Hand-over after the visit to a wholesale bakery group and its mixer dealer

They need a wire whip for their 60-quart floor-standing planetary mixers, to beat air into cream, egg white and light batter. The dealer expects 1,500 a year, sold as a mid-priced accessory.

**What it fits.** The mixer's vertical shaft is 34.93 mm in diameter, its end tapered at 20 degrees to 23 mm across. A cross pin, 12.7 mm thick and 54 mm long, goes through it. An 8.3 mm through hole lies 31.75 mm below that pin, centre to centre and square to it. The motor gives 1.1 kW, and top speed is 280 r/min.

**Size.** 430 to 530 mm long overall, to reach a small batch yet clear the bowl's floor. 220 to 280 mm across at the widest. No more than 3 kg, as one person holds it up under the shaft.

**Handling.** On and off without tools, several times a day, with wet hands. Releasing it should take no more than 25 N. It must not be possible to leave it half on. When the bowl is lowered, heavy batter may drag on the whip with 200 N. Whatever the hand works must survive a 100 N tug and a 200 N sideways knock against the sink.

**Food and washing.** It runs for hours every working day. Everything hangs over food: no plated or leaded metal, and nothing that can drop into the bowl. It is washed after each batch in hot water and detergent, and may see 100 °C for an hour. Mix must not lodge where a brush can't reach.

**Who makes it.** A metalworking shop for catering equipment, assembling by hand in small batches. Dedicated high-volume tooling won't pay back at this number.

**Design reasoning**

**What the shaft gives me**

At 280 r/min, 1.1 kW is 1,100 / 29.3 = 38 N m. The whip has to take that both ways, since the mixer also brakes. It also has to hang on: 200 N of batter drag plus a weight of 30 N at most, so 230 N.

The shaft offers a cross pin and a cross hole, so I give each one job: the pin drives and the hole carries. A bayonet on the cross pin could do both, but it needs a round pocket more than 54 mm wide behind a lip, which traps batter. It can also be left half turned. A loose pin through the hole is simple until it falls into the cream. I choose a straight push-on socket with a captive spring plunger.

The bore is 35.1 mm, 0.17 mm over the shaft, and runs right through so that wash water drains. A slot 12.9 mm wide and 15.8 mm deep takes the cross pin either way round. It is 64 mm long because its corners have a 5 mm radius, and its walls must stay straight to the pin's ends, 27 mm from the axis. The pin bears on each wall from 16.3 to 27 mm out. So each wall takes 38 / (2 × 0.0217) = 880 N, and 880 / (10.7 × 12.7) = 6.5 MPa over the pin's projection. The true peak along the line of contact is far higher, and the line will bed in slightly. As-cast aluminium will do.

**A lock that is either in or out**

The plunger's tip rests 12 mm from the axis, just outside the 11.5 mm radius of the shaft's end, so the taper picks it up and pushes it back. At the cross hole it springs in by 5.5 mm, 3.5 mm of that with its straight part. If the cross pin misses its slot, the socket's end stops against it with the plunger about 16 mm short of the hole. Nothing then holds the whip, and the operator feels it at once.

The nose is 7.9 mm in diameter. With 230 N at the far end of its straight part, 3.55 mm from the hub, it sees 230 × 3.55 / 48.4 = 17 MPa. A 6 mm pull brings the tip 18 mm out, 0.5 mm clear of the shaft.

The spring is of 0.8 mm wire, 9.2 mm outside, with five active coils: 70,000 × 0.8⁴ / (8 × 8.4³ × 5) = 1.2 N/mm. Pressed from 23.5 to 16.5 mm it gives about 8.5 N at rest, and at 10.5 mm about 16 N.

A threaded bushing, M14 × 1, closes the spring's room, seats the spring and stops the pull. It needs depth, so the socket carries a rib on that side with a flat milled 40 mm from the axis. On the plain round the flat would lie at about 37.7 mm, and the bushing's full thread would shrink from 6.3 to 4 mm. Even so, the joint is so short that it stretches only a few microns, about as much as its faces will settle. It could work loose, so it gets removable food-grade locking compound, as does the knob.

Plunger, bushing and knob are 304 stainless, turned from bar. A 200 N knock on the knob's rim, 12 mm above the bushing, bends the stem. Taken as 6 mm round, it sees 2,400 / 21.2 = 113 MPa, against a yield near 205. The 3.8 mm relief at the root of the knob's thread is weaker, so the knob must stay clamped tight on the stem's end.

**Wires: how thick, and where they cross**

I take 18 loops, each in a plane through the axis, which makes 36 wires in the mix. Split over 18 loops at about 0.12 m radius, the motor's whole torque is 18 N a loop; I use 20 N as the rare overload. For work in still liquid at top speed I estimate up to 8 N, still to be tested.

That is 4 N on each leg. On the longest loop the belly is 179 mm from the hub, so 3 mm wire sees 4 × 179 / 2.65 = 270 MPa at its root, against an endurance limit I put at about 450. A 2 mm wire, even with a third less drag, sees 2.67 × 179 / 0.785 = 610 MPa. A 4 mm wire adds 0.7 kg and takes the whip to 3.2 kg. So it is 3 mm, in hard-drawn stainless spring wire.

The loops leave the hub at 34 degrees, swell to the belly and close in a pointed arch. Each crosses the axis 3.5 mm above the last, which leaves 0.5 mm between wires. They steady each other under load but can slide, so they can be pushed apart for cleaning. Welding the crossings would stop the flexing and make crevices. Long, short and middling loops are mixed round the circle so that neighbours cut different paths. A CNC bender makes them from coil, one program for each length.

**Thirty-six ends that must not let go**

Welding the wires to a stainless hub would soften them exactly where they bend most. This hub is also about 550 cm³, which in steel is 4.3 kg. In A356 aluminium it is 1.5 kg.

Each end goes 15.5 mm through the flange, then is bent inward over a rounded root into its own slot. The root stops a pull, the slot's sides stop a twist, and a cover ring stops a push. Food-grade epoxy fills the gaps, but the hold doesn't depend on it. I estimate about 1 kN to draw a hook straight, to be tested.

Evenly spaced holes, 10 degrees apart, would leave 1.4 mm between a cover screw's thread and the next slot. So I group the holes in sixes at 9 degrees, with 15 degree gaps. A screw in each gap then has 4 mm of metal on either side. The screws are bought, M4 × 10 stainless, with truss heads whose open slots can be brushed.

**Making the hub, and putting it together**

Turned from solid, the hub would start as 4.1 kg of bar. A pressure die won't pay at 1,500 a year. Gravity die casting needs a cheaper die, whose payback is still to be costed, and asks for 1.5 degrees of draft, filleted corners and stock on the machined faces. Bore, rim, faces and cover seat are turned; wire holes are drilled, and slots and lock seat milled. The cover is laser-cut 3 mm aluminium, and its hole passes over the socket and rib.

The loops go in shortest first, with their legs sprung apart because the holes converge. The hub is turned over, the ends are bent into their slots, epoxy goes in, and the cover is screwed down. Its six screws get the same locking compound as the lock, since a loose one would fall into the bowl. Then come plunger, spring, bushing and knob.

**Against the brief**

- Length: met, 480.5 mm.
- Width: met, 253 mm over the widest loop.
- Mass: met, about 2.5 kg: hub 1.5, wires 0.9, the rest 0.1.
- Torque: met at the slot at top speed, 6.5 MPa mean. At lower speeds the same power gives more torque; the dealer must still tell us those speeds, and slot and wires be worked out for them. The wires' recovery from an overload is to be tested.
- No tools, 25 N to release: met, about 16 N at full pull, with the other hand taking the whip's weight. Whether wet fingers grip the knob well enough is to be tested.
- Not left half on: met if the cross pin misses its slot. Within the last 2 mm of travel, the nose's rounded tip might catch on the edge of the cross hole by friction, so that is to be tested.
- 200 N drag: met at the nose, 17 MPa with the whip's weight; shared over 36 wire ends it is under 6 N each.
- 100 N tug: met. The plunger's shoulder bears on 34.6 mm² of bushing, 3 MPa, and the relief at the knob's thread, its weakest section, sees 100 / 11.3 = 9 MPa.
- 200 N knock: to be tested. The stem holds, at 113 MPa, but if the knob worked loose, the thread's relief would see 2,300 / 5.4 = 430 MPa, twice its yield. Before release I must work out a preload that keeps this joint shut, or make both thread and relief thicker, as an M5 thread leaves too little room for a thicker relief alone.
- Hours of daily running: to be tested, for wire fatigue.
- 100 °C for an hour: to be tested on the epoxy.
- No plated or leaded metal: met, all bare stainless steel and aluminium.
- Nothing drops into the bowl: to be tested. The lock and the six cover screws rely on their locking compound, which must be renewed whenever they are taken apart.
- Hot water and detergent: open. Mild detergent and washing by hand suit the bare aluminium, but dishwasher lye blackens it, so this whip must stay out of the machine. The bakeries haven't yet said whether they can keep to that; if not, hub and cover need another metal or a lye-proof finish.
- No lodged mix: missed in the lock. Its drain is nearly shut at rest, and up to about 0.9 ml can stay inside. Working the knob under the tap opens it, and the lock unscrews for a thorough clean. Before release the spring's room must be sealed against mix, with the pull still within 25 N and the nose still springing home. The model still lacks this seal, and a ring on the nose won't simply fit: the nose slides 6 mm in a guide about 6.5 mm long, so the ring would leave it. Brushing out the 0.5 mm gaps where the wires cross is to be tested.
- Price: not costed.

Stiff dough will bend the wires; this is a tool for light mixes. The shaft must also be measured on a real mixer before the casting die is cut, because every socket size hangs on it.

design.py (build123d, millimetres) builds the pieces and their assembly, and ends with product, the parts list, where each made piece names the folder of its shop programs. Its other words: bodies: what moves as one, the first standing still; joins: how the copies of a body hold; joints: a tree, each at 0 in the pose drawn; flexible: thin and springy; stops: copies that meet at the end of a range; springs: their two ends; order: each copy with the way it comes from, and how far; show: about six seconds of the product at work; stands: false if it is held, hung or bolted down; mounted: what a wall, door or bench holds; set: formed after fitting; spins: how it spins; part_of: the larger machine; yearly: how many are made in a year; spec: the ratings, loads, sizes and flows of such a product.

FILE: design.py
"""Wire whip for a 60-quart planetary mixer: 18 wire loops hooked into a cast hub under a cover ring, with a quick-release socket."""
from math import acos, cos, degrees, radians, sin, tan

from build123d import *


# Hub: z runs from the socket toward the cage and is 0 where the wires come out; the rib points along +x.
FACE_Z, FLARE = 3.5, 34  # the wires lean out by FLARE, square to the sloping face
RIM_R, RIM_BACK_R, RIM_BACK_Z, RIM_ROUND = 75.5, 68.5, -17, 2
TOP_Z, SOCKET_R, DRAFT = -84, 37.5, 1.5
RIB_R, RIB_ANGLE, RIB_ROUND, FOOT_H = 41, 48, 4, 12
CAST_FILLET, CAST_ROUND = 3, 1

# Cover ring on the back of the flange, with a screw between each two groups of wires
COVER_R, COVER_T, COVER_ROUND = 68, 3, 1.5
SCREW_R, HEAD_D, HEAD_H = 59, 9.4, 2.5
SPIGOT_R, COVER_PLAY = 46, 0.6
SCREW_D, SCREW_PITCH, SCREW_L, SCREW_SLOT, SCREW_CLEAR = 4, 0.7, 10, 1, 4.5  # M4
SCREW_TAP_L, SCREW_DRILL_L = 8.5, 10.5
BACK_Z = RIM_BACK_Z - COVER_T

# Socket, for the mixer's quick-release beater shaft: 1 3/8 in (34.93), its end tapered at 20 degrees to 23 across.
# Its 1/2 x 2 1/8 in cross pin drives; the lock pin enters its 8.3 cross hole, 1 1/4 in below that pin and square to it
BORE_D, BORE_LEAD, BORE_BREAK = 35.1, 1.5, 0.5
DRIVE_W, DRIVE_L, DRIVE_H, DRIVE_ROUND = 12.9, 64, 15.8, 5  # the slot for the cross pin

# Lock: places are measured from the whip's axis.
LOCK_Z, STROKE = -43, 6
PAD_R, PAD_W, PAD_ROUND = 40, 24.5, 4  # the flat on the rib that the collar sits on
SEAT_R, GUIDE_D, DRAIN_D, DRAIN_OFF = 24, 8, 3, 4.8  # the spring's room drains into the bore, under the nose
BUSH_D, BUSH_PITCH, BUSH_RELIEF_D, BUSH_TAP_L = 14, 1, 12.6, 10.5  # M14 x 1
NOSE_R, NOSE_ROUND, PLAY = 12, 2, 0.1
SHOULDER_D, SHOULDER_H, STEM_D, STEM_FLATS, FLATS_L = 12, 1.5, 7, 6, 5
THREAD_D, THREAD_PITCH, STUD_L, THREAD_CHAMFER = 5, 0.8, 8, 0.6  # M5
RELIEF_D, RELIEF_W = 3.8, 1.6
COLLAR_D, COLLAR_H, EDGE = 16, 5, 0.4
NOTCH_W, NOTCH_H, NOTCH_TURN = 2, 1.5, -15  # across the collar's face, for a forked screwdriver
SPRING_BORE, FLOOR_T = 10, 3
NECK_D, NECK_L, KNOB_GAP = 8, 10, 0.5
KNOB_D, KNOB_EDGE, KNOB_DOME, KNOB_FLATS, KNOB_TURN = 21.5, 1.5, 2, 14, -35
TAP_L, TAP_DRILL_L = 9.5, 10.8
SPRING_D, SPRING_WIRE, SPRING_COILS, SPRING_FREE = 9.2, 0.8, 5, 23.5
SPRING_R = SEAT_R + SHOULDER_H
SPRING_L = PAD_R + COLLAR_H - FLOOR_T - SPRING_R
SHANK_L = PAD_R - SPRING_R - STROKE
KNOB_R = PAD_R + COLLAR_H + KNOB_GAP

# Cage: six groups of six holes; each loop joins two opposite holes and crosses the axis at a level of its own.
WIRE_D, HOLE_R, HOLE_D, MOUTH_D, LEAD = 3, 69, 3.2, 3.8, 4
GROUPS, GROUP_HOLES, HOLE_PITCH, GROUP_TURN = 6, 6, 9, 10
TIP_Z, TIP_STEP, TIP_R = 335.5, 3.5, 8  # of the shortest loop, and the step from level to level
FLANK_R, FLANK_STEP, FLANK_ANGLE = 280, 2, 43
LEVELS = [8, 2, 17, 6, 3, 13, 15, 0, 10, 7, 5, 12, 16, 4, 9, 14, 1, 11]  # from hole to hole; 0 is the shortest loop

# Each wire end passes through the flange and is bent inward into a slot, where it lies against the cover.
HOOK_R, HOOK_L, WIRE_CHAMFER = 6, 6, 0.3
HOOK_PLAY, OVERBEND = 0.4, 8  # the slot's floor falls away by the wire's springback
HOOK_ANGLE = 90 - FLARE
BURIED = (-RIM_BACK_Z - WIRE_D / 2 - HOOK_R * (1 - sin(radians(FLARE)))) / cos(radians(FLARE))
TAIL = HOOK_R * radians(HOOK_ANGLE) + HOOK_L

GROUP_PITCH = 360 / GROUPS
HOLE_ANGLES = [GROUP_TURN + GROUP_PITCH * g + HOLE_PITCH * (h - (GROUP_HOLES - 1) / 2) for g in range(GROUPS) for h in range(GROUP_HOLES)]
SCREW_ANGLES = [GROUP_TURN + GROUP_PITCH * (g + 1 / 2) for g in range(GROUPS)]
HEADING = Vector(sin(radians(FLARE)), cos(radians(FLARE)))
ROOT = Vector(HOLE_R, 0) - HEADING * BURIED
FACE_R = HOLE_R - FACE_Z / tan(radians(FLARE))
RIM_Z = (HOLE_R - RIM_R) * tan(radians(FLARE))
MOUTH = Pos(HOLE_R, 0, 0) * Rot(0, FLARE, 0)
LOCK = Plane((0, 0, LOCK_Z), x_dir=(0, 0, -1), z_dir=(1, 0, 0))


def drill_point(d):
    return d / 2 / tan(radians(59))


def make_socket():
    """A round with a rib between two tangent faces; the rib's foot spreads onto the flange."""
    tangent = RIB_ANGLE / 2 + degrees(acos(SOCKET_R / RIB_R))
    knee_r = RIB_R + (BACK_Z - FOOT_H - TOP_Z) * tan(radians(DRAFT))
    with BuildPart() as socket:
        with BuildSketch(Plane.XY.offset(TOP_Z)):
            with BuildLine():
                back = CenterArc((0, 0), SOCKET_R, tangent, 360 - 2 * tangent)
                Polyline(back @ 1, (SOCKET_R / cos(radians(tangent)), 0), back @ 0)
            make_face()
        extrude(amount=BACK_Z - TOP_Z)
        draft(socket.faces().sort_by(Axis.Z)[1:-1], Plane.XY.offset(TOP_Z), -DRAFT)
        with BuildSketch(Plane.XZ) as outline:
            Polygon((0, TOP_Z), (RIB_R, TOP_Z), (knee_r, BACK_Z - FOOT_H), (knee_r + FOOT_H, BACK_Z), (0, BACK_Z), align=None)
            fillet(outline.vertices().sort_by(Axis.X)[-2], CAST_FILLET)
        revolve(axis=Axis.Z, mode=Mode.INTERSECT)
        corners = [e for e in socket.edges() if e.center().X > SOCKET_R and abs((e % 0.5).Z) > 0.5]
        fillet(corners, RIB_ROUND)
        fillet(socket.edges().group_by(Axis.Z)[0], CAST_ROUND)
    return socket.part


def make_hub_body(flange):
    """The flange, revolved from its section, with the socket on its back."""
    with BuildPart() as body:
        with BuildSketch(Plane.XZ):
            add(flange)
        revolve(axis=Axis.Z)
        add(make_socket())
        back = body.faces().filter_by(Plane.XY).sort_by(Axis.Z)[1]
        fillet(back.inner_wires()[0].edges(), CAST_FILLET)
    return body.part


def hook_line(angle):
    """The middle of a wire's end, bent inward by this angle: its bend and its leg."""
    with BuildLine():
        bend = JernArc(ROOT, -HEADING, HOOK_R, -angle)
        leg = Line(bend @ 1, bend @ 1 + (bend % 1) * HOOK_L)
    return bend, leg


def make_wire_way():
    """A countersunk hole through the flange, and behind it a round-bottomed slot over whose root the wire is bent."""
    bend, leg = hook_line(HOOK_ANGLE + OVERBEND)
    with BuildPart() as way:
        with BuildSketch(Plane.XZ):
            with BuildLine():
                add([bend, leg])
                Polyline(leg @ 1, ((leg @ 1).X, BACK_Z), (ROOT.X, BACK_Z), ROOT)
            make_face()
        extrude(amount=HOOK_PLAY / 2, both=True)
        offset(amount=WIRE_D / 2)
        with Locations(MOUTH):
            CounterSinkHole(HOLE_D / 2, MOUTH_D / 2, BURIED + TAIL, 90, mode=Mode.ADD)
    return way.part


def make_hub():
    bore_r = BORE_D / 2
    with BuildSketch() as flange:
        Polygon((0, BACK_Z), (RIM_BACK_R, BACK_Z), (RIM_BACK_R, RIM_BACK_Z), (RIM_R, RIM_Z), (FACE_R, FACE_Z), (0, FACE_Z), align=None)
        fillet(flange.vertices().sort_by_distance((RIM_R, RIM_Z))[0], RIM_ROUND)
    with BuildPart() as hub:
        add(make_hub_body(flange.sketch))
        # bore, and the rebate for the cover
        with BuildSketch(Plane.XZ):
            Polygon((0, TOP_Z), (bore_r + BORE_LEAD, TOP_Z), (bore_r, TOP_Z + BORE_LEAD), (bore_r, FACE_Z - BORE_BREAK),
                    (bore_r + BORE_BREAK, FACE_Z), (0, FACE_Z), align=None)
            Polygon((SPIGOT_R, TOP_Z), (RIM_R, TOP_Z), (RIM_R, RIM_BACK_Z), (SPIGOT_R, RIM_BACK_Z), align=None)
        revolve(axis=Axis.Z, mode=Mode.SUBTRACT)
        # slot for the cross pin, with its lead-in
        with BuildSketch(Plane.XY.offset(TOP_Z)):
            RectangleRounded(DRIVE_W, DRIVE_L, DRIVE_ROUND)
        extrude(amount=DRIVE_H, mode=Mode.SUBTRACT)
        with BuildSketch(Plane.XY.offset(TOP_Z)):
            RectangleRounded(DRIVE_W + 2 * BORE_LEAD, DRIVE_L + 2 * BORE_LEAD, DRIVE_ROUND + BORE_LEAD)
        extrude(amount=BORE_LEAD, taper=45, mode=Mode.SUBTRACT)
        # pad, thread, spring room, guide and drain of the lock
        with BuildSketch(Plane.XZ):
            with Locations((PAD_R, LOCK_Z)):
                RectangleRounded(COLLAR_D, PAD_W, PAD_ROUND, align=(Align.MIN, Align.CENTER))
        extrude(amount=SOCKET_R, both=True, mode=Mode.SUBTRACT)
        with Locations(LOCK.offset(PAD_R)):
            CounterBoreHole((BUSH_D - BUSH_PITCH) / 2, BUSH_D / 2, BUSH_TAP_L, PAD_R - SEAT_R)
            Hole(GUIDE_D / 2, PAD_R)
            with Locations((-DRAIN_OFF, 0)):
                Hole(DRAIN_D / 2, PAD_R)
        # tapped holes for the cover
        with Locations([Rot(0, 0, angle) * Pos(SCREW_R, 0, RIM_BACK_Z) * Rot(180, 0, 0) for angle in SCREW_ANGLES]):
            Hole(SCREW_D / 2, SCREW_TAP_L)
            Hole((SCREW_D - SCREW_PITCH) / 2, SCREW_DRILL_L)
        with Locations([Rot(0, 0, angle) for angle in HOLE_ANGLES]):
            add(make_wire_way(), mode=Mode.SUBTRACT)
    return hub.part


def make_cover():
    """Shuts the hooks in their slots."""
    with BuildPart() as cover:
        with BuildSketch():
            Circle(COVER_R)
            Circle(SPIGOT_R + COVER_PLAY / 2, mode=Mode.SUBTRACT)
            with PolarLocations(SCREW_R, GROUPS):
                Circle(SCREW_CLEAR / 2, mode=Mode.SUBTRACT)
        extrude(amount=COVER_T)
        fillet(cover.faces().sort_by(Axis.Z)[-1].outer_wire().edges(), COVER_ROUND)
    return cover.part


def make_screw():
    """JIS B 1101 truss head: its open slot can be brushed clean."""
    with BuildPart() as screw:
        with BuildSketch(Plane.XZ):
            with BuildLine():
                Polyline((0, HEAD_H), (0, -SCREW_L), (SCREW_D / 2, -SCREW_L), (SCREW_D / 2, 0), (HEAD_D / 2, 0), (HEAD_D / 2, EDGE))
                TangentArc((0, HEAD_H), (HEAD_D / 2, EDGE), tangent=(1, 0))
            make_face()
        revolve(axis=Axis.Z)
        with Locations((0, 0, HEAD_H)):
            Box(HEAD_D, SCREW_SLOT, HEAD_H, mode=Mode.SUBTRACT)
    return screw.part


def loop_arcs(level):
    """Radius and angle of each bend of a loop: flank, nose, tip, nose, flank."""
    flank, past_belly = FLANK_R + FLANK_STEP * level, FLANK_ANGLE - FLARE
    outward = Vector(1, 0).rotate(Axis.Z, past_belly)
    flank_end = Vector(HOLE_R, 0) + Vector(-flank, LEAD).rotate(Axis.Z, -FLARE) + outward * flank
    to_tip = Vector(0, TIP_Z + TIP_STEP * level - TIP_R) - flank_end
    nose = (TIP_R**2 - to_tip.length**2) / (2 * (to_tip.dot(outward) + TIP_R))
    nose_angle = outward.get_angle(to_tip + outward * nose)
    side = [(flank, FLANK_ANGLE), (nose, nose_angle)]
    return side + [(TIP_R, 180 - 2 * (past_belly + nose_angle))] + side[::-1]


def make_loop(level, hooked=True):
    """The ends are straight until the loop is in the hub."""
    end = hook_line(HOOK_ANGLE) if hooked else [Edge.make_line(ROOT, ROOT - HEADING * TAIL)]
    with BuildPart() as loop:
        with BuildLine() as path:
            add(end)
            mirror(about=Plane.YZ)
            run = Line(ROOT, ROOT + HEADING * (BURIED + LEAD))
            for radius, angle in loop_arcs(level):
                run = JernArc(run @ 1, run % 1, radius, angle)
            Line(run @ 1, run @ 1 + (run % 1) * (LEAD + BURIED))
        with BuildSketch(Plane(path.wire() @ 0, z_dir=path.wire() % 0)):
            Circle(WIRE_D / 2)
        sweep(path=path.wire())
        chamfer(loop.faces().filter_by(GeomType.PLANE).edges(), WIRE_CHAMFER)
    return loop.part


def make_plunger():
    """Nose, shoulder, stem and stud. The round tip rides up the shaft's taper, and the straight part behind it carries the whip.
    When the knob is pulled out, a spanner holds the stem by its flats."""
    nose_r, stem_r, stud_r = (GUIDE_D - PLAY) / 2, (STEM_D - PLAY) / 2, THREAD_D / 2
    seat, spring, knob = SEAT_R - NOSE_R, SPRING_R - NOSE_R, KNOB_R - NOSE_R
    with BuildPart() as plunger:
        with BuildSketch(Plane.XZ) as outline:
            Polygon((0, 0), (nose_r, 0), (nose_r, seat), (SHOULDER_D / 2, seat),
                    (SHOULDER_D / 2, spring), (stem_r, spring), (stem_r, knob), (RELIEF_D / 2, knob), (RELIEF_D / 2, knob + RELIEF_W),
                    (stud_r, knob + RELIEF_W), (stud_r, knob + STUD_L - THREAD_CHAMFER), (stud_r - THREAD_CHAMFER, knob + STUD_L),
                    (0, knob + STUD_L), align=None)
            fillet(outline.vertices().sort_by_distance((nose_r, 0))[0], NOSE_ROUND)
        revolve(axis=Axis.Z)
        with Locations((0, 0, knob)), GridLocations(STEM_FLATS + STEM_D, 0, 2, 1):
            Box(STEM_D, STEM_D, 2 * FLATS_L, mode=Mode.SUBTRACT)
    return plunger.part


def make_bushing():
    """Screwed into the rib, so that the lock comes out for cleaning. Its floor seats the spring, and its end stops the pull."""
    shank_r = BUSH_D / 2
    with BuildPart() as bushing:
        with BuildSketch(Plane.XZ):
            Polygon((SPRING_BORE / 2, -SHANK_L), (shank_r - THREAD_CHAMFER, -SHANK_L), (shank_r, THREAD_CHAMFER - SHANK_L),
                    (shank_r, -RELIEF_W), (BUSH_RELIEF_D / 2, -RELIEF_W), (BUSH_RELIEF_D / 2, 0),
                    (COLLAR_D / 2, 0), (COLLAR_D / 2, COLLAR_H - EDGE), (COLLAR_D / 2 - EDGE, COLLAR_H), (STEM_D / 2, COLLAR_H),
                    (STEM_D / 2, COLLAR_H - FLOOR_T), (SPRING_BORE / 2, COLLAR_H - FLOOR_T), align=None)
        revolve(axis=Axis.Z)
        with Locations((0, 0, COLLAR_H)):
            Box(2 * COLLAR_D, NOTCH_W, 2 * NOTCH_H, mode=Mode.SUBTRACT)
    return bushing.part


def make_knob():
    """A domed head with two spanner flats, on a tapped neck."""
    drill_r, rim, top = (THREAD_D - THREAD_PITCH) / 2, NECK_L + KNOB_EDGE, NECK_L + KNOB_EDGE + KNOB_DOME
    with BuildPart() as knob:
        with BuildSketch(Plane.XZ):
            with BuildLine():
                Polyline((0, top), (0, TAP_DRILL_L + drill_point(2 * drill_r)), (drill_r, TAP_DRILL_L), (drill_r, TAP_L), (THREAD_D / 2, TAP_L),
                         (THREAD_D / 2, 0), (NECK_D / 2, 0), (NECK_D / 2, NECK_L), (KNOB_D / 2, NECK_L), (KNOB_D / 2, rim))
                TangentArc((0, top), (KNOB_D / 2, rim), tangent=(1, 0))
            make_face()
        revolve(axis=Axis.Z)
        Box(KNOB_FLATS, 2 * KNOB_D, 3 * top, mode=Mode.INTERSECT)
    return knob.part


def make_spring():
    with BuildPart() as spring:
        with BuildSketch():
            Circle(SPRING_D / 2)
            Circle(SPRING_D / 2 - SPRING_WIRE, mode=Mode.SUBTRACT)
        extrude(amount=SPRING_L)
    return spring.part


AXIS_Z, RIB_TURN = 124.7, 50
PULL = Vector(0, -cos(radians(RIB_TURN)), -sin(radians(RIB_TURN)))
WHIP = Plane((0, 0, AXIS_Z), x_dir=PULL, z_dir=(1, 0, 0)).location


def on_lock(r):
    return WHIP * LOCK.offset(r).location


def on_back(angle, r, z):
    return WHIP * Rot(0, 0, angle) * Pos(r, 0, z) * Rot(180, 0, 0)


def placed_loop(level):
    return WHIP * Rot(0, 0, HOLE_ANGLES[LEVELS.index(level)]) * Rot(90, 0, 0) * make_loop(level)


if __name__ == "__main__":
    assembly = Compound(children=[
        WHIP * make_hub(),  # Hub-1
        on_back(SCREW_ANGLES[0], 0, RIM_BACK_Z) * make_cover(),  # Cover-1
        *[on_back(angle, SCREW_R, BACK_Z) * make_screw() for angle in SCREW_ANGLES],  # Screw
        on_lock(NOSE_R) * make_plunger(),  # Plunger-1
        on_lock(SPRING_R) * make_spring(),  # Spring-1
        on_lock(PAD_R) * Rot(0, 0, NOTCH_TURN) * make_bushing(),  # Bushing-1
        on_lock(KNOB_R) * Rot(0, 0, KNOB_TURN) * make_knob(),  # Knob-1
        placed_loop(0),  # Loop 01-1
        placed_loop(1),  # Loop 02-1
        placed_loop(2),  # Loop 03-1
        placed_loop(3),  # Loop 04-1
        placed_loop(4),  # Loop 05-1
        placed_loop(5),  # Loop 06-1
        placed_loop(6),  # Loop 07-1
        placed_loop(7),  # Loop 08-1
        placed_loop(8),  # Loop 09-1
        placed_loop(9),  # Loop 10-1
        placed_loop(10),  # Loop 11-1
        placed_loop(11),  # Loop 12-1
        placed_loop(12),  # Loop 13-1
        placed_loop(13),  # Loop 14-1
        placed_loop(14),  # Loop 15-1
        placed_loop(15),  # Loop 16-1
        placed_loop(16),  # Loop 17-1
        placed_loop(17),  # Loop 18-1
    ])

LOOPS = [f"Loop {level + 1:02}" for level in range(len(LEVELS))]
SCREWS = [f"Screw-{n + 1}" for n in range(GROUPS)]
product = {
    "name": "Wire whip for a 60-quart mixer",
    "yearly": 1500,
    "part_of": "planetary mixer",
    "stands": False,
    "mounted": ["Hub-1"],  # it hangs on the mixer's shaft by its lock pin
    "pieces": {
        "Hub": {"folder": "hub", "material": "aluminium A356", "finish": "aluminium",
                "threads": [{"male": False, "d": BUSH_D, "pitch": BUSH_PITCH, "from": [PAD_R, 0, LOCK_Z], "to": [PAD_R - BUSH_TAP_L, 0, LOCK_Z]}]},
        "Cover": {"folder": "cover", "material": "aluminium 5052-H32", "finish": "aluminium"},
        "Screw": {"bought": "slotted truss-head screw JIS B 1101 M4x10, stainless A2", "material": "stainless steel 304", "finish": "stainless steel",
                  "threads": [{"male": True, "d": SCREW_D, "pitch": SCREW_PITCH, "from": [0, 0, 0], "to": [0, 0, -SCREW_L]}]},
        "Plunger": {"folder": "plunger", "material": "stainless steel 304", "finish": "stainless steel",
                    "threads": [{"male": True, "d": THREAD_D, "pitch": THREAD_PITCH,
                                 "from": [0, 0, KNOB_R - NOSE_R + RELIEF_W], "to": [0, 0, KNOB_R - NOSE_R + STUD_L]}]},
        "Spring": {"folder": "spring", "material": "stainless spring steel 301", "finish": "stainless steel"},
        "Bushing": {"folder": "bushing", "material": "stainless steel 304", "finish": "stainless steel",
                    "threads": [{"male": True, "d": BUSH_D, "pitch": BUSH_PITCH, "from": [0, 0, -RELIEF_W], "to": [0, 0, -SHANK_L]}]},
        "Knob": {"folder": "knob", "material": "stainless steel 304", "finish": "stainless steel",
                 "threads": [{"male": False, "d": THREAD_D, "pitch": THREAD_PITCH, "from": [0, 0, 0], "to": [0, 0, TAP_L]}]},
        **{name: {"folder": name.lower().replace(" ", "_"), "material": "stainless spring steel 301", "finish": "stainless steel",
                  "flexible": True, "set": True} for name in LOOPS},
    },
    "bodies": {"whip": ["Hub-1"], "lock pin": ["Plunger-1", "Knob-1"]},
    "joins": [["Knob-1", "Plunger-1", "glue"],  # removable food-grade locking compound on the thread
              ["Bushing-1", "Hub-1", "glue"],  # the same, of low strength, so that the forked screwdriver still undoes it
              *[[name, "Hub-1", "glue"] for name in SCREWS],  # the same, on the threads of the cover screws
              *[[f"{name}-1", "Hub-1", "stake"] for name in LOOPS],  # the ends are bent over into their slots
              *[[f"{name}-1", "Hub-1", "glue"] for name in [*LOOPS, "Cover"]]],  # food-grade epoxy fills slots, holes and seams
    "joints": [{"name": "pull", "type": "slide", "on": "whip", "moves": "lock pin", "at": on_lock(PAD_R).position, "axis": PULL, "range": [0, STROKE]}],
    "stops": [{"joint": "pull", "at": 0, "between": ["Plunger-1", "Hub-1"]},
              {"joint": "pull", "at": STROKE, "between": ["Plunger-1", "Bushing-1"]}],
    "springs": [{"copy": "Spring-1", "from": ["lock pin", on_lock(SPRING_R).position], "to": ["whip", on_lock(SPRING_R + SPRING_L).position]}],
    "spins": {"axis": [1, 0, 0], "at": [0, 0, AXIS_Z]},  # the mixer's shaft turns it, upright, and carries it round the bowl as well
    "order": [{"put": ["Hub-1"]},
              # shortest first; the legs are sprung apart to enter their slanted holes, and go through to a stop ring, which sets each loop's height
              {"put": [f"{name}-1" for name in LOOPS], "from": [1, 0, 0], "travel": 420},
              {"put": ["Cover-1"], "from": [-1, 0, 0], "travel": 75},
              {"put": SCREWS, "from": [-1, 0, 0], "travel": 80},
              *[{"put": [copy], "from": PULL, "travel": 50} for copy in ("Plunger-1", "Spring-1", "Bushing-1", "Knob-1")]],
    "show": [{"move": {"pull": STROKE}, "seconds": 1}, {"move": {"pull": 0}, "seconds": 0.5}, {"move": {"spin": 720}, "seconds": 4.5, "steady": True}],

    "spec": {"size": [480, 250, 250], "grams": 2500,
             "work": [{"drive": "pull", "by": "finger", "out": "pull", "travel": STROKE}],
             "loads": [{"joint": "pull", "newtons": 100},
                       {"on": "Knob-1", "newtons": 200, "way": [-1, 0, 0]},  # a knock
                       {"on": "Plunger-1", "newtons": 250, "way": [-1, 0, 0], "at": on_lock(BORE_D / 2 - NOSE_ROUND).position},
                       {"on": "Loop 15-1", "newtons": 20, "way": [0, 0, 1]}]},  # a loop's share of the motor's 38 N m
}
